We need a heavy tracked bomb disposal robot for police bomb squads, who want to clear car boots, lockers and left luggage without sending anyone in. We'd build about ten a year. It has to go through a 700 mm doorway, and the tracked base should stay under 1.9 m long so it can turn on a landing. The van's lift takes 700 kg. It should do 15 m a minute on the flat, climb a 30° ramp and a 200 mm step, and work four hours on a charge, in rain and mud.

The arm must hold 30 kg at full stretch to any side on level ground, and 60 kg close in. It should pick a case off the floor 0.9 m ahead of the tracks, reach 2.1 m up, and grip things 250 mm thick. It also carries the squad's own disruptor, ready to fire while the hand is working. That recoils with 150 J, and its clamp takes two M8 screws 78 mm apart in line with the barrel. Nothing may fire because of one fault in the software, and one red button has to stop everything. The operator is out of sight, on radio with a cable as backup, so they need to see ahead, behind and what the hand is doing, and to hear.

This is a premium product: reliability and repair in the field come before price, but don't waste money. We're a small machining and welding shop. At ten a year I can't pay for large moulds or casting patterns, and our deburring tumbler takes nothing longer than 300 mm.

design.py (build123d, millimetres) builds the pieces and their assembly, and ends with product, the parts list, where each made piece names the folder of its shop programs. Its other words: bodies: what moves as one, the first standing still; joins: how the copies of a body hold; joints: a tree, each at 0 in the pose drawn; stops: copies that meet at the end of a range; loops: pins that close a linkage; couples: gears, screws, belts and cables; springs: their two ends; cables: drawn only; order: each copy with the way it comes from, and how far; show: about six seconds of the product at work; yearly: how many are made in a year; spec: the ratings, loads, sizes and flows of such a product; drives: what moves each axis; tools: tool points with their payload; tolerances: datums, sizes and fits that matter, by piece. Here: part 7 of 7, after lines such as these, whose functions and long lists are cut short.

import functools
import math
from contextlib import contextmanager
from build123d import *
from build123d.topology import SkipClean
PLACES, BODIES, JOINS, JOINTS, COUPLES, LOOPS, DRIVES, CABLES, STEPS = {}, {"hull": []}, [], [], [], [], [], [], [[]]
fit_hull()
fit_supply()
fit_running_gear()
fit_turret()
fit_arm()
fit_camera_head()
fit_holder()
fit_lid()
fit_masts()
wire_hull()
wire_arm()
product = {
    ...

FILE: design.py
    # Battery rail: two 12 V 140 Ah batteries in series, 24 V, 35 mm2, behind a 200 A fuse and the isolator; the tether socket charges it at 20 A through the converter and its 30 A fuse.
    # Drive rail: 24 V, 200 A, through the contactor to the fuse board, where each amplifier has an outlet and a fuse of its own. The stop button's first contact lies in the contactor's coil lead.
    #   traction: 13 mm, 2 x 10 mm2, 60 A fuse; shoulder, elbow, wrist: 10 mm, 2 x 6 mm2, 30 A; turret, front tracks: 8 mm, 2 x 2.5 mm2, 20 A; the others: 6 mm, 2 x 1 mm2, 7.5 A
    # Commands: one CAN line of 4 mm cables, from the controller board's bus plug through the nine joint and the two traction amplifiers to the terminating plug.
    #   The board checks every command against the joint encoders: it stops an axis before hand or holder meet the camera, the shoulder box, its motors or the tracks.
    # Logic rail: 12 V, 12.5 A, from the converter to the controller board and the radio, which feeds the cameras, the lamps and the microphone.
    # Firing rail: 12 V, 0.5 A, with a fuse of its own on the board, through the arming key and the stop button's second contact. It charges the firing capacitor and feeds the arming relay,
    #   which at rest cuts off both firing leads and shorts them. With the key out or the stop pressed, no program can fire.
    # Each motor's cable has cores for its encoder or potentiometer, and for its brake if it has one; the brakes close when the drive rail drops.
    #   left and right track: 40 A, 95 A peak; traction amplifiers; 12 mm cables through the rear glands
    #   turret: 18 A; joint amplifier 1; 7 mm cable through the deck gland
    #   front tracks: 14 A; joint amplifier 2; 8 mm cable through the front gland
    #   wrist, elbow, shoulder: 26 A, 40 A peak; joint amplifiers 3 to 5; 10 mm cables through the turret's slip ring, which all of the arm's cables pass
    #   roll: 3.5 A, and jaws: 5 A; joint amplifiers 6 and 7; 5 mm leads inside both links; the jaws' through the hand's slip ring
    #   pan, tilt: 0.6 A; joint amplifiers 8 and 9; 4 mm leads inside the lower arm
    #   joint encoders, with the end-of-travel outputs of turret and shoulder: 5 V from their amplifiers; 3 mm leads
    #   end switches of elbow and wrist, force sensors: 5 V from the controller board's sensor plug, which reads them; 2 to 4 mm leads
    #   cameras, lamps, microphone, aerials: the radio's video switch; 2 to 7 mm cables; the gripper camera through the hand's slip ring
    #   tether: commands to the controller board's tether plug, video from the radio's video switch; 4 mm cables
    #   disruptor: the controller board's firing plug, which fits no other socket; yellow cable
    "cables": CABLES,
    "order": STEPS[0],
    "show": [{"move": {"left track": 360, "right track": 360, "actuator rod": 100}, "seconds": 1.5},
             {"move": {"shoulder": -95, "elbow": 60, "wrist": 5, "jaws": 30, "tilt": -10}, "seconds": 2},
             {"move": {"jaws": 0}, "seconds": 0.7},
             {"move": {"shoulder": -45, "elbow": 60, "wrist": -15, "turret": 50, "roll": 90, "pan": -40, "tilt": 20}, "seconds": 2}],
    "spec": {"grams": 550000, "size": [None, 670, None], "volts": 24, "watts": 650, "run_hours": 4},  # volts and mean watts are estimates
}
